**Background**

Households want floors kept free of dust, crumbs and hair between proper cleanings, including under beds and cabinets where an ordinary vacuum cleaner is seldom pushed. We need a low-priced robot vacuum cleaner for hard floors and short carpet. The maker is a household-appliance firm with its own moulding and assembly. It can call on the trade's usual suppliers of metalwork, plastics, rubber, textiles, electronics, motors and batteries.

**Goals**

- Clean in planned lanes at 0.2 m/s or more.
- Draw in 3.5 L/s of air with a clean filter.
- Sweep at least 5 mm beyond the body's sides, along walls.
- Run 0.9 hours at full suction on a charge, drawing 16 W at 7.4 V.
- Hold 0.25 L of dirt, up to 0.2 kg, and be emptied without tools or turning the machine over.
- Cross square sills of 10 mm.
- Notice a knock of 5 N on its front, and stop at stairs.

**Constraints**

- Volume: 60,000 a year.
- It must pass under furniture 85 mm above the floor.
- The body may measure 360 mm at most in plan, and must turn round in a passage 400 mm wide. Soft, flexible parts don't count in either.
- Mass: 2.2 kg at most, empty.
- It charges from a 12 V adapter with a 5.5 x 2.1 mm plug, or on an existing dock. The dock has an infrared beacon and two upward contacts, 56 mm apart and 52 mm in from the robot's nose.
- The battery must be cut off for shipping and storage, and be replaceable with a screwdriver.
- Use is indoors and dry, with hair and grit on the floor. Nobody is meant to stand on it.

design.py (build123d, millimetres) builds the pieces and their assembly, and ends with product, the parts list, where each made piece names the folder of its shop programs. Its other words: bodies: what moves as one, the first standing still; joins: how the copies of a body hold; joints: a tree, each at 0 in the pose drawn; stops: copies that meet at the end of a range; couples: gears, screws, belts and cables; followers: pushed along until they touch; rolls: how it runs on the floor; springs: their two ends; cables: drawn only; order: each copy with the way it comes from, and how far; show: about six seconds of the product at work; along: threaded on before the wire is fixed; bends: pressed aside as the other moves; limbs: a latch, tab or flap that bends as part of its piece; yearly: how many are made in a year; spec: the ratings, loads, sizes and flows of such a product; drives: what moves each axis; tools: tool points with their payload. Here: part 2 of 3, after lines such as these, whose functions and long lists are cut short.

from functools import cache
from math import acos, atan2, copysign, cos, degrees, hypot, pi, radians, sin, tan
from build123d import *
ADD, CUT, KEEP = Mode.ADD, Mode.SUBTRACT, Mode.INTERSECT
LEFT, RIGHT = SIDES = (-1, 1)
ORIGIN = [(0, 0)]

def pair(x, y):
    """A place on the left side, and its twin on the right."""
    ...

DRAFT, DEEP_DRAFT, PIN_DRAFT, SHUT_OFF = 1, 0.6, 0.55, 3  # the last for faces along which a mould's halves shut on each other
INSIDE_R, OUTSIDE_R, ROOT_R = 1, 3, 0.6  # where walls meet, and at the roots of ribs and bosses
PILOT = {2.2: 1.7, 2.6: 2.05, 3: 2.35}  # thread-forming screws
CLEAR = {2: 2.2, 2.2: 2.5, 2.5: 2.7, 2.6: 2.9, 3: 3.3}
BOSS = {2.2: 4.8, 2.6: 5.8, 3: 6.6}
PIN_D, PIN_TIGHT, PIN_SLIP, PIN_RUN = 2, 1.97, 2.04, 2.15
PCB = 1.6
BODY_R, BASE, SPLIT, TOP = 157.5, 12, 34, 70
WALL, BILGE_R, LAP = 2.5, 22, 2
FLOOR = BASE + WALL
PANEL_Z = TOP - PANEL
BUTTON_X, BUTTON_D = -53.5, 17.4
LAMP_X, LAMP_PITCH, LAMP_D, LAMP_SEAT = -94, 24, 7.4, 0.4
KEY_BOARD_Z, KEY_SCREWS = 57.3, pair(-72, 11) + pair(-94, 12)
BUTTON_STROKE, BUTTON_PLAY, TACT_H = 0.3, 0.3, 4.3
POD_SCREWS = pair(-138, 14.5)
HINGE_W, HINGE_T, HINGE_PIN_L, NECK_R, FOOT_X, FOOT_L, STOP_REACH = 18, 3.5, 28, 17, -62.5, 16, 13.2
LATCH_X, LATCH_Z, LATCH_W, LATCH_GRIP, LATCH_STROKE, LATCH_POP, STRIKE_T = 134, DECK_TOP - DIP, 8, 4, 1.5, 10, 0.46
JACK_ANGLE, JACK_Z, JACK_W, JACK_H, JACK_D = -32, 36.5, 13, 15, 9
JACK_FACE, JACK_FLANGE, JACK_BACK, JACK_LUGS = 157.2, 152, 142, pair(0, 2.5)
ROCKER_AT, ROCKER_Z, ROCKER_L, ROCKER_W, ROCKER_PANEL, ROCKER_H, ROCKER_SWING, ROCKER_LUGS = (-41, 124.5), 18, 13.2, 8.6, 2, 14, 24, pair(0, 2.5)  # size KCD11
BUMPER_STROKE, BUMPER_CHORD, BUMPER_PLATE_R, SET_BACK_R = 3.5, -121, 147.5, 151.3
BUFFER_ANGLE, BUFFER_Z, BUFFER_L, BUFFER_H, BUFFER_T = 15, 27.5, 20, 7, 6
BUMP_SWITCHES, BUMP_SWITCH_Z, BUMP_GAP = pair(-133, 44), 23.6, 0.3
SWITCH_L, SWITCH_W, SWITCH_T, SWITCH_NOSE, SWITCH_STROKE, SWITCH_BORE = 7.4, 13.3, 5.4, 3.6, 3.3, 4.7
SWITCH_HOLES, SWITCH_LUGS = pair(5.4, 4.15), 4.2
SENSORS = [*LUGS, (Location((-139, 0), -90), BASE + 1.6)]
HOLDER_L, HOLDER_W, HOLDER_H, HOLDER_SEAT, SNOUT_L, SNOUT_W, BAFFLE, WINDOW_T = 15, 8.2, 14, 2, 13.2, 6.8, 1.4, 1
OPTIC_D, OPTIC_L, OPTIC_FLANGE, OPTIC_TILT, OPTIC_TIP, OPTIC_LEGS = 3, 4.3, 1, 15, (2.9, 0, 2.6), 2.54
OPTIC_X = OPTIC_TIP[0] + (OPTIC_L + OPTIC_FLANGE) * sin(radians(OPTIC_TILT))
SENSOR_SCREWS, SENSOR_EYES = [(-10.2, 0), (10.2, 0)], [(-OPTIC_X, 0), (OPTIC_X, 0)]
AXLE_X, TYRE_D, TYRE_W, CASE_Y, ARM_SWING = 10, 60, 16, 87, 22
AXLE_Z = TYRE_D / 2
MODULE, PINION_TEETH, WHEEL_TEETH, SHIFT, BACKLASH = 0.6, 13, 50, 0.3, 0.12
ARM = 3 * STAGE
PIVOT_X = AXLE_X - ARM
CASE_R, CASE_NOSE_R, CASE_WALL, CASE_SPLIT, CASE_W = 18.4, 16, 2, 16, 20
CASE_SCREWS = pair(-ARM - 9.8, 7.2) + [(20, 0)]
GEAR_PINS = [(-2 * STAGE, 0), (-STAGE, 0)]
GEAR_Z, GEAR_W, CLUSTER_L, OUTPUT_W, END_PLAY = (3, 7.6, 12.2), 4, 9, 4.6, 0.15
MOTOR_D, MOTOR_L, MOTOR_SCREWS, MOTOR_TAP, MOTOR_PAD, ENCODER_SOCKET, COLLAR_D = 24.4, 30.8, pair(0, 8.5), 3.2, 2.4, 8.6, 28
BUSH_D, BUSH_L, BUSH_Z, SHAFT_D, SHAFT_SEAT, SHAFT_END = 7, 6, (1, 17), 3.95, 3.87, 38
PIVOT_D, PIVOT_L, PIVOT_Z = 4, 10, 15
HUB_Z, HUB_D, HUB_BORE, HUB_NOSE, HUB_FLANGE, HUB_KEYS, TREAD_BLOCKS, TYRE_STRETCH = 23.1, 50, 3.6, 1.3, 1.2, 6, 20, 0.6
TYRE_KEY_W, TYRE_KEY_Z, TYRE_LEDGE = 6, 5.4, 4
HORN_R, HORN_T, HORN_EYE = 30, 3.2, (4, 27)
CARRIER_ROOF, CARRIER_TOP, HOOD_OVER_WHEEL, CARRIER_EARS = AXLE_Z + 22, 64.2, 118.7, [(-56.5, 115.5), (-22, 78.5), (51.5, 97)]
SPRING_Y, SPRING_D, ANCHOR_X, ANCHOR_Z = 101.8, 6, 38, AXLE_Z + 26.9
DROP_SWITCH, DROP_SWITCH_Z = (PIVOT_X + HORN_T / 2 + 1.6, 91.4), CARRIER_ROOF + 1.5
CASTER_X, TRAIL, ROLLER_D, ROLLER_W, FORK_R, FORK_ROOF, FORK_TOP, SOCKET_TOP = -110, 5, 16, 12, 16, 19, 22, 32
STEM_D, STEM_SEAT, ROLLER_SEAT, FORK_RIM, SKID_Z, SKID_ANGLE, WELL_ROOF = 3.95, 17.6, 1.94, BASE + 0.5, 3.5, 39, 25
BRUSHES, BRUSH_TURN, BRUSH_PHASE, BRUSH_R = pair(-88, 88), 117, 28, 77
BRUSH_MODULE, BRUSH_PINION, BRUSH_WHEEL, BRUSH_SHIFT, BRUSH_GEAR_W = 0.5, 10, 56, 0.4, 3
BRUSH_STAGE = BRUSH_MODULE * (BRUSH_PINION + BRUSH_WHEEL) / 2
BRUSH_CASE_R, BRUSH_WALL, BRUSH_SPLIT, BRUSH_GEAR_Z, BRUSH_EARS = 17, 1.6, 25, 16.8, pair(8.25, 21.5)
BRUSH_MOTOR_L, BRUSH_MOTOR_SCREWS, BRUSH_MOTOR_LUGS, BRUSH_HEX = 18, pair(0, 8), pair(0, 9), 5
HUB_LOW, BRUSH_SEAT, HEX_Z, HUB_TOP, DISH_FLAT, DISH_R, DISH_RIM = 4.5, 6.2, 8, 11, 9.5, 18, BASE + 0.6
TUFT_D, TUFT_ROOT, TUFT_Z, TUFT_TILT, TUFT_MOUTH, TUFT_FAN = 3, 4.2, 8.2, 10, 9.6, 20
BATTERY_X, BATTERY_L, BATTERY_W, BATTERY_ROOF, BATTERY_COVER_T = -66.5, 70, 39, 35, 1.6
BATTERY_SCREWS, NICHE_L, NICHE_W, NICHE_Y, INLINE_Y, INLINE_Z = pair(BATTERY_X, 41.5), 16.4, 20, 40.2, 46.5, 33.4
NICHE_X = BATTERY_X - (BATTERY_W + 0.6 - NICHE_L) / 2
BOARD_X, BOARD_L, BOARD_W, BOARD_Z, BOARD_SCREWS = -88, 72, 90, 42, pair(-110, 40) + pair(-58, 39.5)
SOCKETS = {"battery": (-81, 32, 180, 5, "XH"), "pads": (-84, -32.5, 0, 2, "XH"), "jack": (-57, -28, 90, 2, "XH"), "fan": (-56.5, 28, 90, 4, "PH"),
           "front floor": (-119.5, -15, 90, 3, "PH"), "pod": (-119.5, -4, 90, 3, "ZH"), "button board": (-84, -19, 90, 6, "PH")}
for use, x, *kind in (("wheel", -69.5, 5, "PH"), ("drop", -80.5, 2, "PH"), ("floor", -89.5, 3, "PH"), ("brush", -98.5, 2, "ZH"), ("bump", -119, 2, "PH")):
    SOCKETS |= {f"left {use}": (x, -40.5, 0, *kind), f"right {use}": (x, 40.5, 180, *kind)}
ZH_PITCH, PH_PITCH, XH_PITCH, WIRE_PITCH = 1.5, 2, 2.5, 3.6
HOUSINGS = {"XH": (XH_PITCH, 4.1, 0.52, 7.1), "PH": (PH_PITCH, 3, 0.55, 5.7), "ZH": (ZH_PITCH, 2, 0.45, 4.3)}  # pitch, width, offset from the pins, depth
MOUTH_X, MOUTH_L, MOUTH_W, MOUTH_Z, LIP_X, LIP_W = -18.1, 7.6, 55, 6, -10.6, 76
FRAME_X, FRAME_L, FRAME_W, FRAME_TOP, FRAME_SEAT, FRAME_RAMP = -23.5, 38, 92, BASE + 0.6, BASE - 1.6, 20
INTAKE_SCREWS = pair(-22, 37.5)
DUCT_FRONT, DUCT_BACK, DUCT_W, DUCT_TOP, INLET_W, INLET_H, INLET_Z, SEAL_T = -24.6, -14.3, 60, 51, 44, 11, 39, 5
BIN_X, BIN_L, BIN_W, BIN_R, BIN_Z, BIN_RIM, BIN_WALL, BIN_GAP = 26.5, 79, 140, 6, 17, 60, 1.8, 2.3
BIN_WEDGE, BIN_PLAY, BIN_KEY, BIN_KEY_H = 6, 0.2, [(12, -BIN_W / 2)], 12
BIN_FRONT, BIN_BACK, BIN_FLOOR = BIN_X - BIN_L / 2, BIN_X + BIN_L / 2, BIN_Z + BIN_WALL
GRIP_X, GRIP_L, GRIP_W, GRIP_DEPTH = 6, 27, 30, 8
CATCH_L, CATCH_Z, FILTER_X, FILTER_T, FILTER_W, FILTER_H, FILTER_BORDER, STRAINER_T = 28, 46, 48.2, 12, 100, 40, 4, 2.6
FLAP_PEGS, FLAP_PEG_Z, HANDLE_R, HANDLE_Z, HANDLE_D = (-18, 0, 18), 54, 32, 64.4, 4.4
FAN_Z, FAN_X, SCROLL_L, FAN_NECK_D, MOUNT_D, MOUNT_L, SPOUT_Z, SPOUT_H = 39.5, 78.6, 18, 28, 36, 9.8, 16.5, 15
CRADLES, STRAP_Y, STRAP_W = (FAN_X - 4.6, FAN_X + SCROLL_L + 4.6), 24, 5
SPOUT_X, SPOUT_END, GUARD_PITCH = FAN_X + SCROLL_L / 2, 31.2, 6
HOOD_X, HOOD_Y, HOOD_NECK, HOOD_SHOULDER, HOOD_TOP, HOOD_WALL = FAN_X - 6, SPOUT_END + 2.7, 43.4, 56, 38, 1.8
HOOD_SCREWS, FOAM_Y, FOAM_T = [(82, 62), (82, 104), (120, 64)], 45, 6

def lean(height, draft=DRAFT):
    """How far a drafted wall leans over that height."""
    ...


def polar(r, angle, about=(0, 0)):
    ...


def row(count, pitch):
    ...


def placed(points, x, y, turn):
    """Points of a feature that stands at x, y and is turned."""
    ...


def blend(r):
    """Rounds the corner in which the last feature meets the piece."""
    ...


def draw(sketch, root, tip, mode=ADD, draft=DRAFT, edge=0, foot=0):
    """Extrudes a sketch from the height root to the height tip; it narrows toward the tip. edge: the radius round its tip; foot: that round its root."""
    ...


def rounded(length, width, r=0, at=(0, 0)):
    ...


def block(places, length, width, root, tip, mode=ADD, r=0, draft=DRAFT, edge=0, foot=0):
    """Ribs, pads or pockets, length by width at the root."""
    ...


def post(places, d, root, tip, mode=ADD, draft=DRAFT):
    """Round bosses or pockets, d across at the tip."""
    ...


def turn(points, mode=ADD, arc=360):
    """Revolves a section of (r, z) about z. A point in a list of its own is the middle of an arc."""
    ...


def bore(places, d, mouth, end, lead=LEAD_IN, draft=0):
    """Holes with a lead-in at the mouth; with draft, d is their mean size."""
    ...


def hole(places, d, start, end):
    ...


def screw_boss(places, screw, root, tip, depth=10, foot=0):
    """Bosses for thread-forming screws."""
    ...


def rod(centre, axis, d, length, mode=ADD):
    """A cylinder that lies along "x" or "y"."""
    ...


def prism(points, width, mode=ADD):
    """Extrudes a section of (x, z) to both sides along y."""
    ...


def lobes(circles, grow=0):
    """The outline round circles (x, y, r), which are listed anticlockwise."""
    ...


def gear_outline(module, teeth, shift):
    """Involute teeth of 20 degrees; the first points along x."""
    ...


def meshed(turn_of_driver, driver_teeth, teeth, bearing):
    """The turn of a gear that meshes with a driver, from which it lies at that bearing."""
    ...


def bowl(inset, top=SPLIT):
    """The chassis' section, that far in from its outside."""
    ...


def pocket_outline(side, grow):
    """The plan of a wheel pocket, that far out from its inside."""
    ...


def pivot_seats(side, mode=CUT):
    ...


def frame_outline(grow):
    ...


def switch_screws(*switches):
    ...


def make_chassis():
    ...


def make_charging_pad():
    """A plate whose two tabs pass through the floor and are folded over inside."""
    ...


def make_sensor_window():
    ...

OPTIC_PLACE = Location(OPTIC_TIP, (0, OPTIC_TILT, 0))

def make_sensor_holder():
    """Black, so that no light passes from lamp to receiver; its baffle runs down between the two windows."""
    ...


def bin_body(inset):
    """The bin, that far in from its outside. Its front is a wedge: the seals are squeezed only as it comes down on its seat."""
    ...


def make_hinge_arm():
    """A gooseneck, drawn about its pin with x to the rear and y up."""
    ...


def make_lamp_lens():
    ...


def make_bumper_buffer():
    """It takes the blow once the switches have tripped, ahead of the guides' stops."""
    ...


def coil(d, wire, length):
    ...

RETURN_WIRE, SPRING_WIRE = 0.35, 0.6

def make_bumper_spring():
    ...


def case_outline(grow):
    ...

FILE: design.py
def make_gear_cover():
    inside = CASE_W - CASE_WALL
    with BuildPart() as part:
        draw(case_outline(0), CASE_SPLIT, CASE_W)
        draw(case_outline(-1.1), CASE_SPLIT, CASE_SPLIT - 1.2, draft=0)
        draw(case_outline(-CASE_WALL), CASE_SPLIT - 1.2, inside, CUT)
        post(CASE_SCREWS, 7.2, inside, CASE_SPLIT, draft=0)
        hole(CASE_SCREWS, BOSS[2.2] + 0.3, CASE_SPLIT - 1.2, CASE_SPLIT)
        hole(CASE_SCREWS, 4.6, CASE_W, inside)
        hole(CASE_SCREWS, CLEAR[2.2], CASE_SPLIT, inside)
        for pin, z in zip(GEAR_PINS, GEAR_Z):
            post([pin], 5, inside, z + CLUSTER_L + END_PLAY)
            bore([pin], PIN_SLIP, z + CLUSTER_L + END_PLAY, CASE_W - 0.9)
        # Outer pivot, the labyrinth's inner ring, and the bush's seat with its lip
        post([(-ARM, 0)], 8, inside, PIVOT_Z - 1.2)
        post([(-ARM, 0)], 8, CASE_W, CASE_W + 0.8, draft=0)
        bore([(-ARM, 0)], PIVOT_D - 0.05, CASE_W + 0.8, PIVOT_Z, draft=PIN_DRAFT)
        post(ORIGIN, 20, CASE_W, CASE_W + 6)
        post(ORIGIN, 17.6, CASE_W + 6, CASE_W, CUT)
        post(ORIGIN, BUSH_D + 4, BUSH_Z[1], BUSH_Z[1] + BUSH_L + 1)
        bore(ORIGIN, BUSH_D - 0.05, BUSH_Z[1], BUSH_Z[1] + BUSH_L, draft=PIN_DRAFT)
        hole(ORIGIN, 4.6, BUSH_Z[1], BUSH_Z[1] + BUSH_L + 1)
    return part.part


def motor_pinion(module, teeth, shift, length):
    """Pressed on the knurl of its motor's shaft."""
    with BuildPart() as part:
        extrude(gear_outline(module, teeth, shift), amount=length, dir=(0, 0, 1))
        hole(ORIGIN, PIN_D - 0.05, 0, length)
    return part.part


def make_wheel_pinion():
    return motor_pinion(MODULE, PINION_TEETH, SHIFT, GEAR_W + 0.8)


def cluster(module, pinion, wheel, shift, width, length):
    """A wheel on a flush web, with its pinion above."""
    with BuildPart() as part:
        extrude(gear_outline(module, wheel, -shift), amount=width, dir=(0, 0, 1))
        hole(ORIGIN, module * (wheel - 9), width, width / 2)
        draw(gear_outline(module, pinion, shift), width / 2, length, draft=0)
        bore(ORIGIN, PIN_RUN, 0, length, 0.2)
    return part.part


def make_wheel_cluster():
    return cluster(MODULE, PINION_TEETH, WHEEL_TEETH, SHIFT, GEAR_W, CLUSTER_L)


def make_wheel_gear():
    with BuildPart() as part:
        extrude(gear_outline(MODULE, WHEEL_TEETH, -SHIFT), amount=OUTPUT_W, dir=(0, 0, 1))
        hole(ORIGIN, MODULE * (WHEEL_TEETH - 9), OUTPUT_W, OUTPUT_W / 2)
        post(ORIGIN, 9, OUTPUT_W / 2, OUTPUT_W, draft=0)
        bore(ORIGIN, SHAFT_SEAT, 0, OUTPUT_W)
    return part.part


SHAFT_START, SHAFT_COLLAR, SHAFT_STEP, HUB_SEAT = 1.5, BUSH_Z[0] + BUSH_L + END_PLAY, HUB_Z + HUB_NOSE - 0.2, HUB_BORE + 0.08
SHAFT = [(0, SHAFT_START), (SHAFT_D / 2 - 0.3, SHAFT_START), (SHAFT_D / 2, SHAFT_START + 0.3), (SHAFT_D / 2, SHAFT_COLLAR), (2.7, SHAFT_COLLAR), (2.7, GEAR_Z[2]), (SHAFT_D / 2, GEAR_Z[2]),
         (SHAFT_D / 2, SHAFT_STEP - 0.3), (HUB_SEAT / 2, SHAFT_STEP), (HUB_SEAT / 2, SHAFT_END - 0.3), (HUB_SEAT / 2 - 0.3, SHAFT_END), (0, SHAFT_END)]


def make_wheel_shaft():
    """Knurled under the gear and the hub; the hub's knurl passes through the outer bush. Collar and gear keep the bushes in their seats."""
    with BuildPart() as part:
        turn(SHAFT)
    return part.part


def key_windows(mode):
    """The window in the flange under each key lets the mould draw straight."""
    with PolarLocations(0, HUB_KEYS):
        block([(HUB_D / 2 + 1.3, 0)], 3.6, TYRE_KEY_W + 1, 0, TYRE_KEY_Z, mode, draft=SHUT_OFF)


def make_wheel_hub():
    """Its keys drive the tyre and are barbs too: the tyre's ledge rides over their ramps, and lies between them and the flange."""
    r, wide = HUB_D / 2, HUB_FLANGE + TYRE_W
    web = wide - 4.2
    with BuildPart() as part:
        turn([(0, wide), (4.2, wide), (4.2, web + 2), (r - 1.8, web + 2), (r - 1.8, wide), (r - 0.5, wide), (r, wide - 0.6), (r + 0.2, HUB_FLANGE), (r + 1.5, HUB_FLANGE), (r + 1.5, 0),
              (r - 1.6, 0), (r - 1.8, web), (12.2, web), (12, 0), (10.7, 0), (10.5, web), (4.2, web), (4, HUB_NOSE), (0, HUB_NOSE)])
        bore(ORIGIN, HUB_BORE, HUB_NOSE, SHAFT_END - HUB_Z)
        with PolarLocations(0, HUB_KEYS):
            block([(r / 2 + 5.2, 0)], r - 12.6, 1.4, web, 3, draft=DEEP_DRAFT)
        key_windows(CUT)
        with BuildPart():
            with PolarLocations(0, HUB_KEYS):
                block([(r + 0.2, 0)], 1.8, TYRE_KEY_W, TYRE_KEY_Z, wide - 2, draft=DEEP_DRAFT)
            turn([(r - 0.2, wide - 2), (r + 2, wide - 2), (r + 2, wide - 6)], CUT)
    return part.part


def make_tyre():
    r, half = TYRE_D / 2, TYRE_W / 2
    with BuildPart() as part:
        post(ORIGIN, TYRE_D, 0, TYRE_W, draft=0)
        hole(ORIGIN, HUB_D - TYRE_STRETCH, 0, TYRE_W)  # stretched onto the hub, its tread grows by 0.4 and still runs 2 mm clear of the hood
        for row in (0, 1):
            with BuildSketch(Plane.XY.offset(row * half)):
                with PolarLocations(r, TREAD_BLOCKS, start_angle=row * 180 / TREAD_BLOCKS):
                    Rectangle(4, 3.6)
            extrude(amount=half, mode=CUT)
        with BuildSketch(Plane.XY.offset(TYRE_LEDGE)):
            with PolarLocations(HUB_D / 2, HUB_KEYS):
                Rectangle(2.2, TYRE_KEY_W)
        extrude(amount=TYRE_W - TYRE_LEDGE, mode=CUT)
    return part.part


@cache
def make_right_carrier():
    """The cap over a wheel pocket: it closes the arm's pivots, and bears its stops, spring and switch."""
    hump, under = [(AXLE_X, HOOD_OVER_WHEEL)], CARRIER_ROOF - 2
    anchor, switch = [(ANCHOR_X, SPRING_Y)], switch_screws(DROP_SWITCH)
    with BuildPart() as part:
        for (x, y), toward in zip(CARRIER_EARS, (-90, 90, 180)):
            draw(lobes([(x, y, 4.7), (*polar(7, toward, (x, y)), 4.7)]), AXLE_Z, AXLE_Z + 3, draft=0)
        draw(pocket_outline(RIGHT, 2), AXLE_Z, CARRIER_ROOF, draft=DEEP_DRAFT, edge=OUTSIDE_R)
        block(hump, 56.1, 23.3, CARRIER_ROOF - OUTSIDE_R, CARRIER_TOP, r=3, edge=2.5)
        blend(INSIDE_R)
        draw(pocket_outline(RIGHT, 0), AXLE_Z, under, CUT, DEEP_DRAFT, INSIDE_R)
        block(hump, 52.4, 19.6, under - INSIDE_R, CARRIER_TOP - 1.5, CUT, 1.5, edge=INSIDE_R)
        bore(CARRIER_EARS, BOSS[3] + 0.2, AXLE_Z, AXLE_Z + 1)
        hole(CARRIER_EARS, CLEAR[3], AXLE_Z, AXLE_Z + 3)
        pivot_seats(RIGHT)
        # The horn's slot, whose rear end is the lower stop; the rib is the upper stop
        block([(PIVOT_X + HORN_T / 2 - 7.75, CASE_Y + CASE_SPLIT / 2 + 0.3)], 15.5, CASE_SPLIT + 0.6, under - INSIDE_R, CARRIER_ROOF, CUT, draft=0)
        block([(AXLE_X - 1, CASE_Y + CASE_SPLIT)], 2, 7, under, AXLE_Z + CASE_R, draft=0)
        post(anchor, BOSS[2.6], under, under - 3.5)
        screw_boss(anchor, 2.6, CARRIER_ROOF, ANCHOR_Z - SPRING_WIRE, 8.5)
        post(switch, BOSS[2.2], under, DROP_SWITCH_Z - 5.3, draft=0)
        screw_boss(switch, 2.2, under, DROP_SWITCH_Z, 5.3)
    return part.part


def make_left_carrier():
    with BuildPart() as part:
        mirror(make_right_carrier(), Plane.XZ)
    return part.part


EYE_X, EYE_Z = placed([HORN_EYE], PIVOT_X, AXLE_Z, ARM_SWING)[0]
SPRING_L = round(ANCHOR_X - EYE_X, 1)


def make_wheel_spring():
    return coil(SPRING_D, SPRING_WIRE, SPRING_L)


# Caster

def make_caster_fork():
    r, axle = FORK_R, ROLLER_D / 2
    with BuildPart() as part:
        turn([(r, FORK_RIM), (r - 0.2, FORK_ROOF - 1), [(r - 1.1, FORK_ROOF + 1)], (r - 3.1, FORK_ROOF + 1.8), (3.6, FORK_ROOF + 1.8), (3.6, FORK_TOP), (0, FORK_TOP), (0, FORK_ROOF),
              (r - 3.1, FORK_ROOF), [(r - 2.3, FORK_ROOF - 0.3)], (r - 1.9, FORK_ROOF - 1.1), (r - 1.7, FORK_RIM)])
        # The cheeks run forward and up into the belly as skids, which lift the roller onto a sill
        with BuildPart():
            block(pair(TRAIL + 4.5 - r, ROLLER_W / 2 + 1.3), 2 * r, 2.3, FORK_ROOF, SKID_Z, r=0.6, draft=DEEP_DRAFT, foot=ROOT_R)
            post(ORIGIN, 2 * r - 1.6, FORK_ROOF + 1, SKID_Z - 0.5, KEEP)
            with Locations(Location((TRAIL - 6.6, 0, SKID_Z), (0, SKID_ANGLE, 0))):
                Box(2 * r, 2 * r, r, align=(Align.MAX, Align.CENTER, Align.MAX), mode=CUT)
        post(ORIGIN, 7.6, FORK_ROOF, STEM_SEAT)
        bore(ORIGIN, STEM_D - 0.08, STEM_SEAT, FORK_TOP)
        rod((TRAIL, 0, axle), "y", ROLLER_SEAT, 2 * r, CUT)
    return part.part


def make_caster_roller():
    r, half = ROLLER_D / 2, ROLLER_W / 2
    with BuildPart() as part:
        turn([(0, -half), (2.7, -half), (2.8, -1), (r - 3, -1), (r - 2.8, 0.4 - half), (r - 1.4, 0.4 - half), [(r, 0)], (r - 1.4, half - 0.4), (r - 2.8, half - 0.4), (r - 3, 1), (2.8, 1), (2.7, half), (0, half)])
        bore(ORIGIN, PIN_RUN, half, -half)
    return part.part


STEM_HEAD, CLIP_Z, CLIP_GROOVE, STEM_TOP = 1.2, SOCKET_TOP + 0.15, 3.2, SOCKET_TOP + 2.6
STEM = [(0, STEM_SEAT - STEM_HEAD), (3.2, STEM_SEAT - STEM_HEAD), (3.5, STEM_SEAT - STEM_HEAD + 0.3), (3.5, STEM_SEAT), (STEM_D / 2, STEM_SEAT),
        (STEM_D / 2, STEM_TOP - 0.3), (STEM_D / 2 - 0.3, STEM_TOP), (0, STEM_TOP)]


def make_caster_stem():
    """Knurled in the fork, with the groove of an E-clip DIN 6799 3.2."""
    with BuildPart() as part:
        turn(STEM)
        turn([(CLIP_GROOVE / 2, CLIP_Z), (STEM_D, CLIP_Z), (STEM_D, CLIP_Z + 0.65), (CLIP_GROOVE / 2, CLIP_Z + 0.65)], CUT)
    return part.part


ROLLER_PIN_L, HANDLE_PIN_L, PIN_KNURL = 17.4, 8, 2.2


def pin_section(length):
    """A pin with a head, which is knurled where it sits under the head."""
    r = PIN_D / 2
    return [(0, -length), (r - 0.2, -length), (r, 0.2 - length), (r, 0), (1.6, 0), (1.6, 0.6), (1.4, 0.8), (0, 0.8)]


def make_roller_pin():
    with BuildPart() as part:
        turn(pin_section(ROLLER_PIN_L))
    return part.part


# Side brush drive

BRUSH_PIN, BRUSH_MOTOR = [(BRUSH_STAGE, 0)], [(2 * BRUSH_STAGE, 0)]
BRUSH_TOP = BRUSH_SPLIT + BRUSH_WALL


def brush_outline(grow):
    return lobes([(0, 0, BRUSH_CASE_R), (BRUSH_STAGE, 0, BRUSH_CASE_R), (2 * BRUSH_STAGE, 0, 14), (BRUSH_STAGE, 0, BRUSH_CASE_R)], grow)


def brush_flange(z):
    draw(lobes([(x, y, 3.6) for x, y in BRUSH_EARS]), z, z + BRUSH_WALL, draft=0)
    hole(BRUSH_EARS, CLEAR[2.6], z, z + BRUSH_WALL)


def make_brush_case():
    seat = BRUSH_GEAR_Z - 0.1
    with BuildPart() as part:
        draw(brush_outline(0), BRUSH_SPLIT, FLOOR)
        brush_flange(BRUSH_SPLIT - BRUSH_WALL)
        draw(brush_outline(-BRUSH_WALL), BRUSH_SPLIT, FLOOR + BRUSH_WALL, CUT)
        post(ORIGIN, 9.6, BASE, seat, draft=DEEP_DRAFT)
        bore(ORIGIN, 6.2, seat, BASE)
        post(BRUSH_PIN, 5, FLOOR + BRUSH_WALL, seat, draft=0)
        bore(BRUSH_PIN, PIN_SLIP, seat, FLOOR + 0.9, 0.2)
    return part.part


def make_brush_cover():
    lip = BRUSH_SPLIT - 1
    with BuildPart() as part:
        draw(brush_outline(0), BRUSH_SPLIT, BRUSH_TOP, draft=0)
        brush_flange(BRUSH_SPLIT)
        draw(brush_outline(-BRUSH_WALL - 0.1), BRUSH_SPLIT, lip, draft=0)
        draw(brush_outline(-BRUSH_WALL - 1.1), BRUSH_SPLIT, lip, CUT, 0)
        post(ORIGIN + BRUSH_PIN, 5.6, BRUSH_SPLIT, lip, draft=0)
        bore(ORIGIN, 3.15, lip, BRUSH_TOP - 0.9, 0.2)
        hole(ORIGIN, 2, lip, BRUSH_TOP)  # the journal's end bears on a ring, clear of its gate's mark
        bore(BRUSH_PIN, PIN_SLIP, lip, BRUSH_TOP - 0.9, 0.2)
        hole(BRUSH_MOTOR, 6.5, BRUSH_SPLIT, BRUSH_TOP)
        hole(placed(BRUSH_MOTOR_SCREWS, *BRUSH_MOTOR[0], 0), CLEAR[2], BRUSH_SPLIT, BRUSH_TOP)
    return part.part


def make_brush_pinion():
    return motor_pinion(BRUSH_MODULE, BRUSH_PINION, BRUSH_SHIFT, 4)


def make_brush_cluster():
    return cluster(BRUSH_MODULE, BRUSH_PINION, BRUSH_WHEEL, BRUSH_SHIFT, BRUSH_GEAR_W, 7)


def hexagon(flats):
    with BuildSketch() as sketch:
        RegularPolygon(flats / 2, 6, major_radius=False)
    return sketch.sketch


def make_brush_gear():
    z = BRUSH_GEAR_Z
    with BuildPart() as part:
        draw(gear_outline(BRUSH_MODULE, BRUSH_WHEEL, -BRUSH_SHIFT), z, z + 3.5, draft=0)
        hole(ORIGIN, BRUSH_MODULE * (BRUSH_WHEEL - 9), z + 3.5, z + 1.8)
        post(ORIGIN, 2.9, z + 1.8, BRUSH_TOP - 1.1, draft=DEEP_DRAFT)
        post(ORIGIN, 5.95, z, HUB_TOP, draft=DEEP_DRAFT)
        draw(hexagon(BRUSH_HEX), HUB_TOP, HEX_Z, draft=DEEP_DRAFT)
        bore(ORIGIN, PILOT[2.2], HEX_Z, HEX_Z + 8, draft=PIN_DRAFT)
    return part.part


TUFT_PLACE = Location((TUFT_ROOT, 0, TUFT_Z), (0, TUFT_TILT, 0))


def tuft(end, mode=ADD):
    """A bundle from its root to the radius end; it points down at the floor."""
    with Locations(TUFT_PLACE):
        rod(((end - TUFT_ROOT) / 2, 0, 0), "x", TUFT_D, end - TUFT_ROOT, mode)


def tuft_slots(mode):
    """The dish is open over each bundle."""
    block([(side * (TUFT_MOUTH + DISH_R / 2), 0) for side in SIDES], DISH_R, TUFT_D + 1.2, DISH_RIM + 1, HUB_LOW - 1, mode, draft=SHUT_OFF)


def make_brush_hub():
    """A dish whose rim runs in a groove of the belly, so that a sill slides under it."""
    with BuildPart() as socket:
        tuft(DISH_R)
    with BuildPart() as part:
        turn([(0, HUB_LOW), (DISH_FLAT, HUB_LOW), (DISH_R, BASE), (DISH_R, DISH_RIM), (DISH_R - 1.7, DISH_RIM), (DISH_FLAT - 0.6, HUB_LOW + 1.6), (0, HUB_LOW + 1.6)])
        post(ORIGIN, 8.4, HUB_LOW + 1, HUB_TOP)
        block(ORIGIN, 2 * TUFT_MOUTH + 2, TUFT_D + 3.6, HUB_LOW + 1.5, HUB_TOP - 0.3)
        tuft_slots(CUT)
        with PolarLocations(0, 2):
            add(socket.part, mode=CUT)
        draw(hexagon(BRUSH_HEX + 0.1), HUB_TOP, HEX_Z, CUT, DEEP_DRAFT)
        hole(ORIGIN, CLEAR[2.2], BRUSH_SEAT, HEX_Z)
        hole(ORIGIN, 4.6, HUB_LOW, BRUSH_SEAT)
    return part.part


def washer(outer, inner, thick):
    with BuildPart() as part:
        post(ORIGIN, outer, 0, thick, draft=0)
        hole(ORIGIN, inner, 0, thick)
    return part.part


def make_felt_washer():
    return washer(16, 5.6, BASE - HUB_TOP)


# Intake

def frame_hollow(mode):
    with BuildPart() as hollow:
        front, low = FRAME_X - FRAME_L / 2, MOUTH_Z + 2
        prism([(front, FRAME_TOP + 1.5), (front + (FRAME_TOP + 1.5 - low) / tan(radians(FRAME_RAMP)), low), (LIP_X, low), (LIP_X, FRAME_TOP + 1.5)], FRAME_W)
        block([((front + LIP_X) / 2 + 0.8, 0)], LIP_X - front - 8.4, FRAME_W - 11, FRAME_TOP, low - 1, KEEP, 1)
        block([(MOUTH_X, 0)], MOUTH_L + 4, MOUTH_W + 4, low - 1, FRAME_TOP, CUT, 1)
        post(INTAKE_SCREWS, 8.6, low - 1, FRAME_TOP, CUT)
    add(hollow.part, mode=mode)
    block(pair(LIP_X - 1.6, LIP_W / 2 + 3), 8, 2.8, FRAME_TOP, MOUTH_Z + 3.4, mode, 0.6)


def make_intake_frame():
    """A low, narrow nozzle between ramps; its edge is sunk in the belly."""
    front, back, side, drop = FRAME_X - FRAME_L / 2, FRAME_X + FRAME_L / 2, FRAME_W / 2, BASE - MOUTH_Z
    with BuildPart() as part:
        draw(frame_outline(0), FRAME_TOP, MOUTH_Z, draft=0)
        prism([(front - 1, FRAME_TOP), (front - 1, BASE + lean(1, FRAME_RAMP)), (front + drop / tan(radians(FRAME_RAMP)), MOUTH_Z), (back - 3.5, MOUTH_Z), (back, FRAME_TOP - 1.2), (back, FRAME_TOP)], 2 * FRAME_W, KEEP)
        with BuildSketch(Plane.YZ.offset(FRAME_X)):
            Polygon((-side, FRAME_TOP), (-side, BASE), (5 - side, MOUTH_Z), (side - 5, MOUTH_Z), (side, BASE), (side, FRAME_TOP), align=None)
        extrude(amount=FRAME_L, both=True, mode=KEEP)
        frame_hollow(CUT)
        block([(MOUTH_X, 0)], MOUTH_L + 2.4, MOUTH_W + 2.4, FRAME_TOP, FLOOR - 0.1, r=2.2, draft=0)
        block([(MOUTH_X, 0)], MOUTH_L, MOUTH_W, MOUTH_Z, FLOOR, CUT, 1, DEEP_DRAFT)
        block([(LIP_X + 1, 0)], 6.4, LIP_W + 0.4, FRAME_TOP, FRAME_TOP - 1, CUT, draft=0)
        block([(LIP_X, 0)], 1.7, LIP_W + 0.5, MOUTH_Z, FRAME_TOP, CUT, draft=DEEP_DRAFT)
        hole(INTAKE_SCREWS, CLEAR[2.6], FRAME_SEAT, FRAME_TOP)
        post(INTAKE_SCREWS, 5.4, MOUTH_Z, FRAME_SEAT, CUT)
    return part.part


LIP_H = FRAME_TOP - 0.2
LIP = [(-2, 0), (-2, -1.2), (-0.7, -1.2), (-0.4, -LIP_H), (0.4, -LIP_H), (0.7, -1.2), (4, -1.2), (4, 0)]


def make_intake_lip():
    with BuildPart() as part:
        with BuildSketch():
            Polygon(*LIP, align=None)
        extrude(amount=LIP_W / 2, both=True)
    return part.part


def duct_body(inset):
    """Its back leans as the bin's front does. It narrows from 500 to 360 mm2, so that 3.5 L/s rise in it at 7 to 10 m/s."""
    sections = []
    for z in (FLOOR, DUCT_TOP - inset):
        front, back = DUCT_FRONT + lean(z - FLOOR) + inset, DUCT_BACK - (z - INLET_Z) * tan(radians(BIN_WEDGE)) - inset
        sections.append(Pos(Z=z) * rounded(back - front, DUCT_W - 2 * (lean(z - FLOOR) + inset), 3.2 - inset, ((front + back) / 2, 0)))
    with BuildPart() as body:
        loft(sections, ruled=True)
        fillet(body.edges().group_by(Axis.Z)[-1], 2.8 - inset)
    return body.part


def inlet_window(x, mode):
    """The window in the duct's back and in the bin's front, as a side core forms it."""
    with Locations(Location((x, 0, INLET_Z), (0, 90, 0))):
        block(ORIGIN, INLET_H, INLET_W, -5, 5, mode, 2, 0)


def make_intake_duct():
    with BuildPart() as part:
        add(duct_body(0))
        block([(x + 1, copysign(DUCT_W / 2 + 2.5, y)) for x, y in INTAKE_SCREWS], 1.6, 7, FLOOR, FLOOR + 7)
        post(INTAKE_SCREWS, BOSS[2.6], FLOOR, FLOOR + 8)
        bore(INTAKE_SCREWS, PILOT[2.6], FLOOR, FLOOR + 6.8, draft=PIN_DRAFT)
        add(duct_body(2), mode=CUT)
        inlet_window(DUCT_BACK + 1, CUT)
    return part.part


def frame_seal(length, width, web, thick=SEAL_T):
    with BuildPart() as part:
        draw(rounded(length + 2 * web, width + 2 * web, 1.5), 0, thick, draft=0)
        draw(rounded(length, width, 0.6), 0, thick, CUT, 0)
    return part.part


def make_duct_seal():
    return frame_seal(INLET_H, INLET_W, 5)


# Dust bin

OUTLET_D, OUTLET_LAND, COVER_TOP, BARB_L = 24, BIN_BACK - 0.7, BIN_RIM + BIN_WALL, 14


def outlet_window(mode):
    """The outlet, with an upright land for the fan's seal."""
    rod((OUTLET_LAND, 0, FAN_Z), "x", OUTLET_D, 6, mode)
    rod((OUTLET_LAND + 1, 0, FAN_Z), "x", OUTLET_D + 10.4, 2, mode)


def bin_inlet(mode):
    """The inlet, and the holes for the flap's pegs."""
    inlet_window(BIN_FRONT + 3, mode)
    for y in FLAP_PEGS:
        rod((BIN_FRONT + 1, y, FLAP_PEG_Z), "x", 2.8, 6, mode)


def ledge_wedges(mode):
    """The room of each ledge, which widens toward the rim."""
    block(pair(BIN_X, BIN_W / 2 + 1), BARB_L + 3.5, 5.4, BIN_RIM, CATCH_Z, mode, draft=SHUT_OFF)


def make_bin():
    side_y = FILTER_W / 2 + 1.6
    with BuildPart() as part:
        add(bin_body(0))
        fillet(part.edges().group_by(Axis.Z)[0], 3)
        with BuildPart(mode=CUT) as room:
            add(bin_body(BIN_WALL))
            fillet(room.edges().group_by(Axis.Z)[0], 1.2)
            block(BIN_KEY, 7 + 2 * BIN_WALL, 12.4 + 2 * BIN_WALL, BIN_Z, BIN_Z + BIN_KEY_H + 1 + BIN_WALL, CUT, 1 + BIN_WALL)
        block(BIN_KEY, 7, 12.4, BIN_Z, BIN_Z + BIN_KEY_H + 1, CUT, 1)  # the groove for the well's key
        # The filter's bay, and the ledges that the cover snaps under
        start = FILTER_X - STRAINER_T - lean(FILTER_H / 2) - 2.1
        with BuildSketch() as cheeks:
            with Locations((start, side_y)):
                Rectangle(BIN_BACK - 1 - start, 2.2, align=(Align.MIN, Align.CENTER))
                Rectangle(2.1, 4.5, align=(Align.MIN, Align.MAX))
            fillet(cheeks.vertices().group_by(Axis.X)[1].sort_by(Axis.Y)[-1], ROOT_R)
            mirror(about=Plane.XZ)
        for cheek in cheeks.faces():
            draw(cheek, BIN_FLOOR - 0.5, BIN_RIM, draft=DEEP_DRAFT)
            fillet(part.edges(Select.NEW).sort_by(SortBy.LENGTH)[-2:], ROOT_R)
        with BuildPart():
            block(pair(BIN_X, BIN_W / 2 - 0.1), CATCH_L, 1.8, CATCH_Z, BIN_RIM, draft=3)
            ledge_wedges(KEEP)
        bin_inlet(CUT)
        outlet_window(CUT)
    return part.part


def barb_windows(mode):
    """The window over each barb lets the mould draw straight."""
    with BuildPart() as windows:
        block(pair(BIN_X, BIN_W / 2 + 1.15), BARB_L + 3, 4, COVER_TOP, CATCH_Z - 0.1, draft=SHUT_OFF)
        block([(BIN_X, 0)], BIN_L, BIN_W + 4.6, COVER_TOP, CATCH_Z - 0.1, KEEP, draft=DEEP_DRAFT)
    add(windows.part, mode=mode)


def make_bin_cover():
    middle, dish, y = [(BIN_X, 0)], [(GRIP_X, 0)], BIN_W / 2
    with BuildPart() as part:
        for tip in (COVER_TOP, BIN_RIM - 3):
            block(middle, BIN_L + 3.4, BIN_W + 3.4, BIN_RIM, tip, r=BIN_R + 1.7)
        block(middle, BIN_L + 0.3, BIN_W + 0.3, BIN_RIM - 3, BIN_RIM, CUT, BIN_R + 0.15, 0)
        # Snap arms, free of the skirt
        block(pair(BIN_X, y + 1), CATCH_L + 4, 3, BIN_RIM - 3, BIN_RIM, CUT, draft=0)
        block(pair(BIN_X, y + 1.85), CATCH_L, 3.7, BIN_RIM, COVER_TOP, draft=0)
        block(pair(BIN_X, y + 2.8), CATCH_L, 1.8, BIN_RIM, CATCH_Z - 4, draft=DEEP_DRAFT)
        barb_windows(CUT)
        with BuildSketch(Plane.YZ.offset(BIN_X)):
            Polygon((y, CATCH_Z - 0.1), (y, CATCH_Z - 0.6), (y + 2.3, CATCH_Z - 3.8), (y + 2.3, CATCH_Z - 0.1), align=None)
            mirror(about=Plane.YZ)
        extrude(amount=BARB_L / 2, both=True)
        # Finger dish, lugs and rests of the handle
        block(dish, GRIP_L + 3, GRIP_W + 3, BIN_RIM, BIN_RIM - GRIP_DEPTH, r=8.5, draft=10, edge=OUTSIDE_R, foot=INSIDE_R)
        block(dish, GRIP_L, GRIP_W, COVER_TOP, COVER_TOP - GRIP_DEPTH, CUT, 7, 10, INSIDE_R, OUTSIDE_R)
        block(pair(BIN_X, HANDLE_R + 4.3), 6, 3.2, COVER_TOP, HANDLE_Z + 2.4, r=0.6)
        rod((BIN_X, 0, HANDLE_Z), "y", PIN_TIGHT, BIN_W, CUT)
        post([polar(HANDLE_R, 45 + 90 * k, middle[0]) for k in range(4)], 3, COVER_TOP, HANDLE_Z - HANDLE_D / 2, draft=0)
    return part.part

def make_bin_handle():
    with BuildPart() as part:
        with BuildSketch(Plane.YZ):
            with Locations((HANDLE_R, 0)):
                Circle(HANDLE_D / 2)
        revolve(axis=Axis.Z, revolution_arc=180)
        for x, y in pair(0, HANDLE_R):
            rod((x, y, 0), "y", 4.8, 5)
            rod((x, y, 0), "y", PIN_RUN, 5, CUT)
    return part.part


def make_handle_pin():
    with BuildPart() as part:
        turn(pin_section(HANDLE_PIN_L))
    return part.part


FLAP_T, FLAP_H, FLAP_W, FLAP_ROOT = 0.6, 27, INLET_W + 6, -4


def make_inlet_flap():
    """Drawn about its middle peg, with z through the bin's front wall. The pegs' barbs are pulled through it."""
    pegs = [(0, y) for y in FLAP_PEGS]
    with BuildPart() as part:
        block([(2.5 - FLAP_H / 2, 0)], FLAP_H, FLAP_W, 0, -FLAP_T, r=2, draft=0)
        post(pegs, 3, 0, BIN_WALL, draft=0)
        post(pegs, 2.4, BIN_WALL, BIN_WALL + 1.2, draft=30)
    return part.part


def make_strainer():
    """The pads at its top take up the draft of the bin's ribs and back wall, so that it presses the filter evenly on its seal."""
    foot = -FILTER_H / 2 - 0.8
    with BuildPart() as part:
        block([(-0.4, 0)], FILTER_H + 0.8, FILTER_W, 0, STRAINER_T, r=1, draft=0)
        prism([(foot, STRAINER_T - ROOT_R), (foot + ROOT_R, STRAINER_T), (foot, STRAINER_T)], FILTER_W, CUT)  # clear of the fillets at the ribs' roots
        block(pair(FILTER_H / 2 - 2.2, FILTER_W / 2 - 1.6), 3, 2.4, STRAINER_T, STRAINER_T + lean(FILTER_H - 3.7, DRAFT + DEEP_DRAFT), draft=0)
        with BuildSketch():
            with GridLocations(18.5, 3.2, 2, 28):
                Rectangle(16.5, 1.8)
        extrude(amount=STRAINER_T, mode=CUT)
    return part.part


def make_filter_seal():
    return frame_seal(FILTER_H - 2 * FILTER_BORDER, FILTER_W - 2 * FILTER_BORDER, FILTER_BORDER)


# Fan mounting and exhaust

def make_fan_mount():
    bore_r, r = FAN_NECK_D / 2 - 0.15, MOUNT_D / 2
    with BuildPart() as part:
        turn([(bore_r, 0), (r + 2, 0), (r + 2, 2), (r, 2), (r, MOUNT_L - 0.5), (r - 0.5, MOUNT_L), (bore_r, MOUNT_L)])
    return part.part


def make_fan_strap():
    inner = MOUNT_D - 0.8
    with BuildPart() as part:
        rod((0, 0, 0), "x", inner + 4.4, STRAP_W + 1)
        block(ORIGIN, STRAP_W, 2 * STRAP_Y, 0, inner, KEEP)
        block(ORIGIN, STRAP_W, 2 * STRAP_Y, 0, 2.2, draft=DRAFT)
        post(pair(0, STRAP_Y), 6.8, 0, 2.2, draft=0)
        rod((0, 0, 0), "x", inner, STRAP_W + 1, CUT)
        hole(pair(0, STRAP_Y), CLEAR[2.6], 0, 2.2)
    return part.part


def make_fan_seal():
    return washer(OUTLET_D + 10, OUTLET_D, SEAL_T)


def make_spout_seal():
    return frame_seal(SCROLL_L - 3, SPOUT_H - 3, 3.5, 4)


def hood_outline(inset):
    """A neck at the fan's spout, and a chamber that runs out past the body's wall."""
    x, y, neck, shoulder = HOOD_X + inset, HOOD_Y + inset, HOOD_X + HOOD_NECK - inset, HOOD_SHOULDER + inset
    with BuildSketch() as sketch:
        Polygon((x, y), (neck, y), (neck, shoulder), (BODY_R, shoulder), (BODY_R, BODY_R), (x, BODY_R), align=None)
        fillet(sketch.vertices().group_by(Axis.Y)[1].sort_by(Axis.X)[0], INSIDE_R + inset)
        fillet(sketch.vertices().group_by(Axis.Y)[0], 4 - inset)
    return sketch.sketch


def make_exhaust_hood():
    """It spreads the fan's jet over the slots in the bilge, which its rim follows."""
    with BuildPart() as part:
        draw(hood_outline(0), FLOOR, HOOD_TOP, edge=INSIDE_R + HOOD_WALL)
        draw(hood_outline(HOOD_WALL), FLOOR, HOOD_TOP - HOOD_WALL, CUT, edge=INSIDE_R)
        hood_room(KEEP)
        hood_notch(CUT)
        hole(HOOD_SCREWS, CLEAR[2.6], HOOD_TOP - HOOD_WALL, HOOD_TOP)
    return part.part


def hood_room(mode):
    """The inside of the bowl; under the roof it leans at least as much as a shut-off needs."""
    r, roof = BODY_R - WALL - 0.2, HOOD_TOP - HOOD_WALL
    with BuildPart() as room:
        turn(bowl(WALL + 0.2, HOOD_TOP + 1))
        turn([(0, BASE), (r - lean(roof - BASE, SHUT_OFF), BASE), (r, roof), (r, HOOD_TOP + 1), (0, HOOD_TOP + 1)], KEEP)
    add(room.part, mode=mode)


def hood_notch(mode):
    block([(SPOUT_X, HOOD_Y + 1)], SCROLL_L - 2, 6, FLOOR, SPOUT_Z + SPOUT_H - 1.5, mode, draft=SHUT_OFF)


FOAM_H = HOOD_TOP - HOOD_WALL - FLOOR + 0.5


def make_exhaust_filter_foam():
    """It stands across the hood's neck."""
    with BuildPart() as part:
        draw(rounded(HOOD_NECK - 2 * HOOD_WALL, FOAM_H, 1), 0, FOAM_T, draft=0)
    return part.part


# Bare boards

def bare_board(outline, screws, screw):
    with BuildPart() as part:
        draw(outline, 0, PCB, draft=0)
        hole(screws, CLEAR[screw], 0, PCB)
    return part.part


def make_main_board():
    return bare_board(rounded(BOARD_L, BOARD_W, 3, (BOARD_X, 0)), BOARD_SCREWS, 2.6)


def make_button_board():
    with BuildSketch() as outline:
        add(rounded(52, 32, at=(BUTTON_X - 19, 0)))
        add(rounded(13, 2 * LAMP_PITCH + 9, at=(LAMP_X, 0)))
        fillet(outline.vertices(), 2)
    return bare_board(outline.sketch, KEY_SCREWS, 2.2)


def make_pod_board():
    return bare_board(rounded(18, 37, 3, (POD_SCREWS[0][0], 0)), POD_SCREWS, 2.6)


def make_sensor_board():
    return bare_board(rounded(28, 14, 2.5, (0, -2.5)), SENSOR_SCREWS, 2.2)



def tapping_screw(d, length):
    head = 1.9 * d
    with BuildPart() as part:
        turn([(0, -length), (0.1 * d, -length), (d / 2, 0.8 * d - length), (d / 2, 0), (head / 2, 0), (head / 2, 0.48 * d), (head / 3, 0.83 * d), (0, 0.83 * d)])
        recess(d, 0.83 * d)
    return part.part


def machine_screw(d, length):
    with BuildPart() as part:
        turn([(0, -length), (0.38 * d, -length), (d / 2, 0.12 * d - length), (d / 2, 0), (d, 0), (d, 0.37 * d), (0.6 * d, 0.82 * d), (0, 0.82 * d)])
        recess(d, 0.82 * d)
    return part.part


def recess(d, top):
    with Locations((0, 0, top)):
        Box(d, 0.22 * d, 0.8 * d, mode=CUT)
        Box(0.22 * d, d, 0.8 * d, mode=CUT)


def dowel(d, length):
    r, c = d / 2, d / 10
    with BuildPart() as part:
        turn([(0, 0), (r - c, 0), (r, c), (r, length - c), (r - c, length), (0, length)])
    return part.part


def make_clip():
    with BuildPart() as part:
        add(washer(7, CLIP_GROOVE, 0.6))
        block([(2, 0)], 4, CLIP_GROOVE - 0.3, 0, 0.6, CUT, draft=0)
    return part.part


ARMATURE_D = 16


def motor_can(length, screws, thread):
    turn([(0, 1.6), (3.2, 1.6), (3.2, 0), (MOTOR_D / 2 - 0.6, 0), (MOTOR_D / 2, -0.6), (MOTOR_D / 2, -length), (0, -length)])
    hole(screws, thread, 0, -MOTOR_TAP)
    hole(ORIGIN, ARMATURE_D + 0.8, -4, 3 - length)
    hole(ORIGIN, PIN_D + 0.06, 1.6, -length)


def make_wheel_motor():
    """Size 370, with the encoder's Hall board on its tail."""
    with BuildPart() as part:
        motor_can(MOTOR_L, MOTOR_SCREWS, 2.5)
        post(ORIGIN, 22, -MOTOR_L, -MOTOR_L - PCB, draft=0)
        hole(ORIGIN, 5, -MOTOR_L, -MOTOR_L - PCB)
        block([(0, ENCODER_SOCKET)], 10, 3.4, -MOTOR_L - PCB, -MOTOR_L - PCB - 4, draft=0)
    return part.part


def make_wheel_rotor():
    """Armature and shaft, with the encoder's magnet disc."""
    with BuildPart() as part:
        post(ORIGIN, ARMATURE_D, -4.1, 3.1 - MOTOR_L, draft=0)
        post(ORIGIN, PIN_D, 9, -MOTOR_L - 3, draft=0)
        post(ORIGIN, 12, -MOTOR_L - 2.6, -MOTOR_L - 5.6, draft=0)
    return part.part


def make_brush_motor():
    with BuildPart() as part:
        motor_can(BRUSH_MOTOR_L, BRUSH_MOTOR_SCREWS, 2)
        block(BRUSH_MOTOR_LUGS, 2, 0.5, -BRUSH_MOTOR_L, -BRUSH_MOTOR_L - 2, draft=0)
    return part.part


def make_brush_rotor():
    with BuildPart() as part:
        post(ORIGIN, ARMATURE_D, -4.1, 3.1 - BRUSH_MOTOR_L, draft=0)
        post(ORIGIN, PIN_D, 7, 0.5 - BRUSH_MOTOR_L, draft=0)
    return part.part


def make_fan():
    """The blower's scroll, guarded inlet, spout and motor, along z from the scroll's front; x points down."""
    down, spout, centre = FAN_Z - SPOUT_Z, SPOUT_END, (0.8, 1)
    with BuildPart() as part:
        post([centre], 2 * down - 1.8, 0, SCROLL_L, draft=0)
        block([(down - SPOUT_H / 2, (spout + 1) / 2)], SPOUT_H, spout - 1, 0, SCROLL_L, draft=0)
        block([(down - SPOUT_H / 2, spout - 0.75)], SPOUT_H + 3, 1.5, -2, SCROLL_L + 2, draft=0)
        post([polar(down, angle, centre) for angle in (135, 225, 315)], 5, 2, SCROLL_L - 2, draft=0)
        post(ORIGIN, FAN_NECK_D, 0, -MOUNT_L, draft=0)
        post(ORIGIN, FAN_NECK_D, SCROLL_L, SCROLL_L + 26, draft=0)
        hole([centre], 2 * down - 4.8, 1.5, SCROLL_L - 1.5)
        block([(down - SPOUT_H / 2, (spout + 1) / 2)], SPOUT_H - 3, spout - 1, 1.5, SCROLL_L - 1.5, CUT, draft=0)
        hole(ORIGIN, OUTLET_D, -MOUNT_L, 1.5)
        block([(x, 0) for x in row(3, GUARD_PITCH)], 1.2, OUTLET_D + 1, -MOUNT_L, 3 - MOUNT_L, draft=0)
        block(ORIGIN, OUTLET_D + 1, 1.2, -MOUNT_L, 3 - MOUNT_L, draft=0)
        hole(ORIGIN, 3.06, SCROLL_L - 1.5, SCROLL_L + 24)
    return part.part


def make_impeller():
    """Its vanes curve backward: their tips trail as it turns toward the scroll's spout."""
    with BuildPart() as part:
        turn([(0, 9), (2.5, 9), (5, 14.5), (18, 14.5), (18, 15.7), (1.5, 15.7), (1.5, SCROLL_L + 23), (0, SCROLL_L + 23)])
        turn([(11, 2), (12, 2), (18, 6), (18, 7), (11, 3.2)])
        with BuildPart(mode=Mode.PRIVATE) as vanes:
            with BuildSketch():
                with PolarLocations(0, 7):
                    SlotArc(Edge.make_three_point_arc(polar(9, 0), polar(13.5, -28), polar(17.3, -46)), 0.9)
            extrude(amount=15)
            turn([(0, 0), (20, 0), (20, 7.6), (11.2, 2.6), (0, 9)], CUT)
        add(vanes.part)
    return part.part


def make_microswitch():
    """A sliding-contact switch with a long stroke; its plunger points to -x. Its lugs, from +y: common, make, break."""
    with BuildPart() as part:
        block([(SWITCH_L / 2, 0)], SWITCH_L, SWITCH_W, 0, SWITCH_T, draft=0)
        block([(SWITCH_L + 1.5, y) for y in row(3, SWITCH_LUGS)], 3, 0.5, SWITCH_T / 2 - 0.5, SWITCH_T / 2 + 0.5, draft=0)
        hole(SWITCH_HOLES, 2.35, 0, SWITCH_T)
        rod((SWITCH_BORE / 2, 0, SWITCH_T / 2), "x", 2.1, SWITCH_BORE, CUT)
    return part.part


def make_switch_plunger():
    length = SWITCH_NOSE + SWITCH_BORE - SWITCH_STROKE
    with BuildPart() as part:
        rod((length / 2 - SWITCH_NOSE, 0, SWITCH_T / 2), "x", 2, length)
    return part.part


def make_tact_switch():
    with BuildPart() as part:
        block(ORIGIN, 6, 6, 0, 3.5, draft=0)
        hole(ORIGIN, 3.6, 3.5, 1.5)
    return part.part


def make_tact_plunger():
    with BuildPart() as part:
        post(ORIGIN, 3.5, 1.5 + BUTTON_STROKE, TACT_H, draft=0)
    return part.part


ROCKER_PIVOT, ROCKER_BODY = 0.5, 9.5


def make_main_switch():
    """It snaps into the roof of its well on two barbed arms."""
    y, barb = ROCKER_L / 2, ROCKER_PANEL + 0.1
    with BuildPart() as part:
        block(ORIGIN, ROCKER_W + 1.9, ROCKER_L + 1.8, 0, -1.5, r=0.6, draft=0)
        block(ORIGIN, ROCKER_W, ROCKER_L, 0, ROCKER_BODY, draft=0)
        block(ORIGIN, 6.1, 9.4, -1.5, 5, CUT, draft=0)
        block(pair(0, y - 0.7), 4.6, 1.4, barb - 0.5, ROCKER_BODY - 1, CUT, draft=0)
        with BuildSketch(Plane.YZ):
            Polygon((y - 0.6, barb), (y + 0.6, barb), (y + 0.6, barb + 0.4), (y, barb + 3), (y, ROCKER_BODY - 1), (y - 0.6, ROCKER_BODY - 1), align=None)
            mirror(about=Plane.YZ)
        extrude(amount=1.9, both=True)
        block(ROCKER_LUGS, 3.6, 0.6, ROCKER_BODY, ROCKER_H, draft=0)
    return part.part


def make_main_rocker():
    """Drawn about its pivot."""
    with BuildPart() as part:
        with BuildSketch(Plane.YZ):
            Circle(4.6)
            with Locations((0, -10.5)):
                Circle(7.5, mode=CUT)
        extrude(amount=3, both=True)
    return part.part


def make_optic():
    """A 3 mm lamp or receiver as it lies in its holder, with its legs formed upright and soldered."""
    r, top = OPTIC_D / 2, OPTIC_L + OPTIC_FLANGE
    with BuildPart() as body:
        turn([(0, 0), [polar(r, -45, (0, r))], (r, r), (r, OPTIC_L), (r + 0.4, OPTIC_L), (r + 0.4, top), (0, top)])
    with BuildPart() as part:
        add(OPTIC_PLACE * body.part)
        block(pair(OPTIC_X, OPTIC_LEGS / 2), 0.5, 0.5, OPTIC_TIP[2] + top - 0.6, HOLDER_H, draft=0)
        post(pair(OPTIC_X, OPTIC_LEGS / 2), 0.9, HOLDER_H, HOLDER_H - 0.6, draft=35)
    return part.part


def make_latch():
    """It snaps into the deck on two barbed arms."""
    y, barb = LATCH_W / 2 + 2, -LATCH_GRIP - 0.1
    with BuildPart() as part:
        block(ORIGIN, LATCH_W + 1.7, 2 * y + 1.7, 0, -1, draft=0)
        block(ORIGIN, LATCH_W, 2 * y, -1, -28, draft=0)
        hole(ORIGIN, 6.1, 0, -20)
        block(pair(0, y - 0.95), 5.6, 1.9, barb + 0.5, -16, CUT, draft=0)
        with BuildSketch(Plane.YZ):
            Polygon((y - 0.9, barb), (y - 0.9, -16), (y, -16), (y, barb - 3), (y + 0.7, barb - 0.4), (y + 0.7, barb), align=None)
            mirror(about=Plane.YZ)
        extrude(amount=2.4, both=True)
    return part.part


def make_latch_plunger():
    with BuildPart() as part:
        post(ORIGIN, 6, LATCH_STROKE - 20, PANEL_Z - LATCH_Z, draft=0)
    return part.part


def make_jack():
    """For a barrel plug of 5.5 x 2.1."""
    front = JACK_FACE - 1.2
    with BuildPart() as part:
        turn([(0, JACK_BACK), (JACK_D / 2, JACK_BACK), (JACK_D / 2, front), (3, front), (3, front - 10), (1, front - 10), (1, front - 1.2), (0.4, front - 0.5), (0, front - 0.5)])
        block(JACK_LUGS, 2, 0.4, JACK_BACK, JACK_BACK - 3, draft=0)
    return part.part


def make_battery():
    """Two 18650 cells and their protection board in a sleeve."""
    with BuildPart() as part:
        with BuildSketch(Plane.XZ):
            with Locations((0, 9.7)):
                SlotOverall(BATTERY_W - 0.6, 19.4)
        extrude(amount=BATTERY_L / 2 - 1, both=True)
    return part.part


def plug(count, pitch, wide, offset, deep):
    """A crimp housing as it stands in its socket; its pins lie off its middle, which keys it."""
    length = (count - 1) * pitch + wide - 0.7
    with BuildPart() as part:
        block([(0, -offset)], length, wide, 0.8, deep, draft=0)
        block([(0, -offset)], length + 1.4, wide + 1.4, deep, deep + 1.5, r=0.4, draft=0)
        hole([(x, 0) for x in row(count, pitch)], 0.6 * pitch, 0.8, deep + 1.5)
    return part.part


INLINE_BACK = 3.6


def make_inline_socket():
    """The housing on the board's lead that takes the pack's plug."""
    with BuildPart() as part:
        block([(0, -0.52)], 4 * XH_PITCH + 5, 5.8, -INLINE_BACK, 7.1, draft=0)
        block([(0, -0.52)], 4 * XH_PITCH + 3.5, 4.2, 0.8, 7.1, CUT, draft=0)
    return part.part


def make_pleated_filter():
    with BuildPart() as part:
        block(ORIGIN, FILTER_H, FILTER_W, 0, FILTER_T, r=1, draft=0)
        with BuildSketch(Plane.YZ):
            for face in (0, 1):
                with Locations(((face - 0.5) * 2.25, FILTER_T / 2 + (face - 0.5) * 2)):
                    with GridLocations(4.5, 0, 20, 1):
                        Trapezoid(3.4, FILTER_T - 2, 82, rotation=face * 180)
        extrude(amount=FILTER_H / 2 - FILTER_BORDER, both=True, mode=CUT)
    return part.part


def make_bristles():
    """A straight bundle of nylon bristles, drawn as the floor bends it: free, its tips would lie 4.6 mm below the floor."""
    with BuildPart() as part:
        tuft(TUFT_FAN)
        for (y, z), spread in zip(sorted(polar(0.95 if k else 0, 60 * k + 19) for k in range(7)), row(7, 1.2)):
            root, tip = (TUFT_PLACE * Pos(TUFT_FAN - TUFT_ROOT - 0.3, y, z)).position, Vector(BRUSH_R, spread, 0.4)
            path = Edge.make_three_point_arc(root, (root + tip) / 2 - Vector(0, 0, 0.9), tip)
            with BuildSketch(Plane(root, z_dir=path % 0)):
                Circle(0.4)
            sweep(path=path)
    return part.part


# Where the pieces stand

def arm(side, x=0, z=0, spin=0):
    """A place in a wheel arm."""
    return Location((AXLE_X, side * CASE_Y, AXLE_Z), (-90 * side, 0, 0)) * Location((x, 0, z), spin)


def motor_place(side):
    """The encoder's socket is on top."""
    return arm(side, -ARM, 0, 90 + 90 * side)


def brush(side, x=0, z=0, spin=0):
    """A place in a brush drive."""
    return Location(BRUSHES[side > 0], -side * BRUSH_TURN) * Location((x, 0, z), spin)


FLIP, ALONG_X, ALONG_Y = Rot(X=180), Rot(Y=90), Rot(X=-90)
JACK_PLACE = Rot(Z=JACK_ANGLE) * Pos(Z=JACK_Z) * ALONG_X
INLINE_PLACE = Pos(NICHE_X, INLINE_Y, INLINE_Z) * Rot(Y=180)
DROP_SWITCHES = pair(*DROP_SWITCH)
SWITCH_SEATS = [Pos(*at, DROP_SWITCH_Z) for at in DROP_SWITCHES] + [Pos(*at, BUMP_SWITCH_Z) for at in BUMP_SWITCHES]
# The left switches are turned over, so that every common lug lies outboard
SWITCH_PLACES = [seat * Pos(Z=SWITCH_T) * FLIP if side == LEFT else seat for seat, side in zip(SWITCH_SEATS, 2 * SIDES)]
HOLDER_PLACES = [place * Pos(Z=low) for place, low in SENSORS]
SENSOR_PLACES = [place * Pos(Z=HOLDER_H + PCB) * FLIP for place in HOLDER_PLACES]
BUFFER_PLACES = [Rot(Z=180 - side * BUFFER_ANGLE) * Pos(SET_BACK_R, 0, BUFFER_Z) * ALONG_X for side in SIDES]
ROCKER_PLACE = Pos(*ROCKER_AT, ROCKER_Z)
SPIN = [0]
for stage in range(3):
    SPIN.append(meshed(SPIN[-1], PINION_TEETH, WHEEL_TEETH, 0))
FLAP_PLACE = Location((BIN_FRONT + lean(BIN_RIM - FLAP_PEG_Z, BIN_WEDGE) + BIN_WALL, 0, FLAP_PEG_Z), (0, -90 - BIN_WEDGE, 0))
FILTER_PLACE, ROLLER_Z = Location((FILTER_X, 0, BIN_RIM - FILTER_H / 2 - 0.3), (0, 90 + DRAFT, 0)), ROLLER_D / 2


def down(places, z, screw):
    return [Pos(x, y, z) * screw for x, y in places]


def up(places, z, screw):
    return [Pos(x, y, z) * FLIP * screw for x, y in places]


def both(place, piece, *at):
    """A piece in the left and in the right arm or brush drive."""
    return [place(side, *at) * piece for side in SIDES]


def plug_for(use):
    count, series = SOCKETS[use][3:]
    return plug(count, *HOUSINGS[series])


def plugs(*uses):
    """Plugs of one size, each in its socket."""
    housing = plug_for(uses[0])
    return [Location((x, y, BOARD_Z + PCB), turn) * housing for x, y, turn, *kind in map(SOCKETS.get, uses)]


def brush_train(side, stage=0, z=0):
    """A place on the output gear (0), the cluster (1) or the pinion (2), turned so that their teeth mesh."""
    spin = -side * BRUSH_PHASE
    for k in range(stage):
        spin = meshed(spin, BRUSH_WHEEL, BRUSH_PINION, 0)
    return brush(side, stage * BRUSH_STAGE, z, spin)


if __name__ == "__main__":
    small_screw, case_screw, switch_screw = tapping_screw(2.2, 6.5), tapping_screw(2.2, 8), tapping_screw(2.2, 10)
    screw, long_screw, shell_screw = tapping_screw(2.6, 8), tapping_screw(2.6, 10), tapping_screw(3, 10)
    m2, m2_5 = machine_screw(2, 4), machine_screw(2.5, 5)
    bush, gear_pin, handle_pin, hinge_pin = washer(BUSH_D, 4, BUSH_L), dowel(PIN_D, 18), make_handle_pin(), dowel(3, HINGE_PIN_L)
    wheel_cluster, bristles, hinge_arm, lens = make_wheel_cluster(), make_bristles(), make_hinge_arm(), make_lamp_lens()
    pad, window, sensor_board, switch, plunger = make_charging_pad(), make_sensor_window(), make_sensor_board(), make_microswitch(), make_switch_plunger()
    wheel_spring, bumper_spring, mount, strap, brush_hub = make_wheel_spring(), make_bumper_spring(), make_fan_mount(), make_fan_strap(), make_brush_hub()
    holder, optic, buffer = make_sensor_holder(), make_optic(), make_bumper_buffer()
    assembly = Compound(children=[
        Location() * make_chassis(),  # Chassis-1
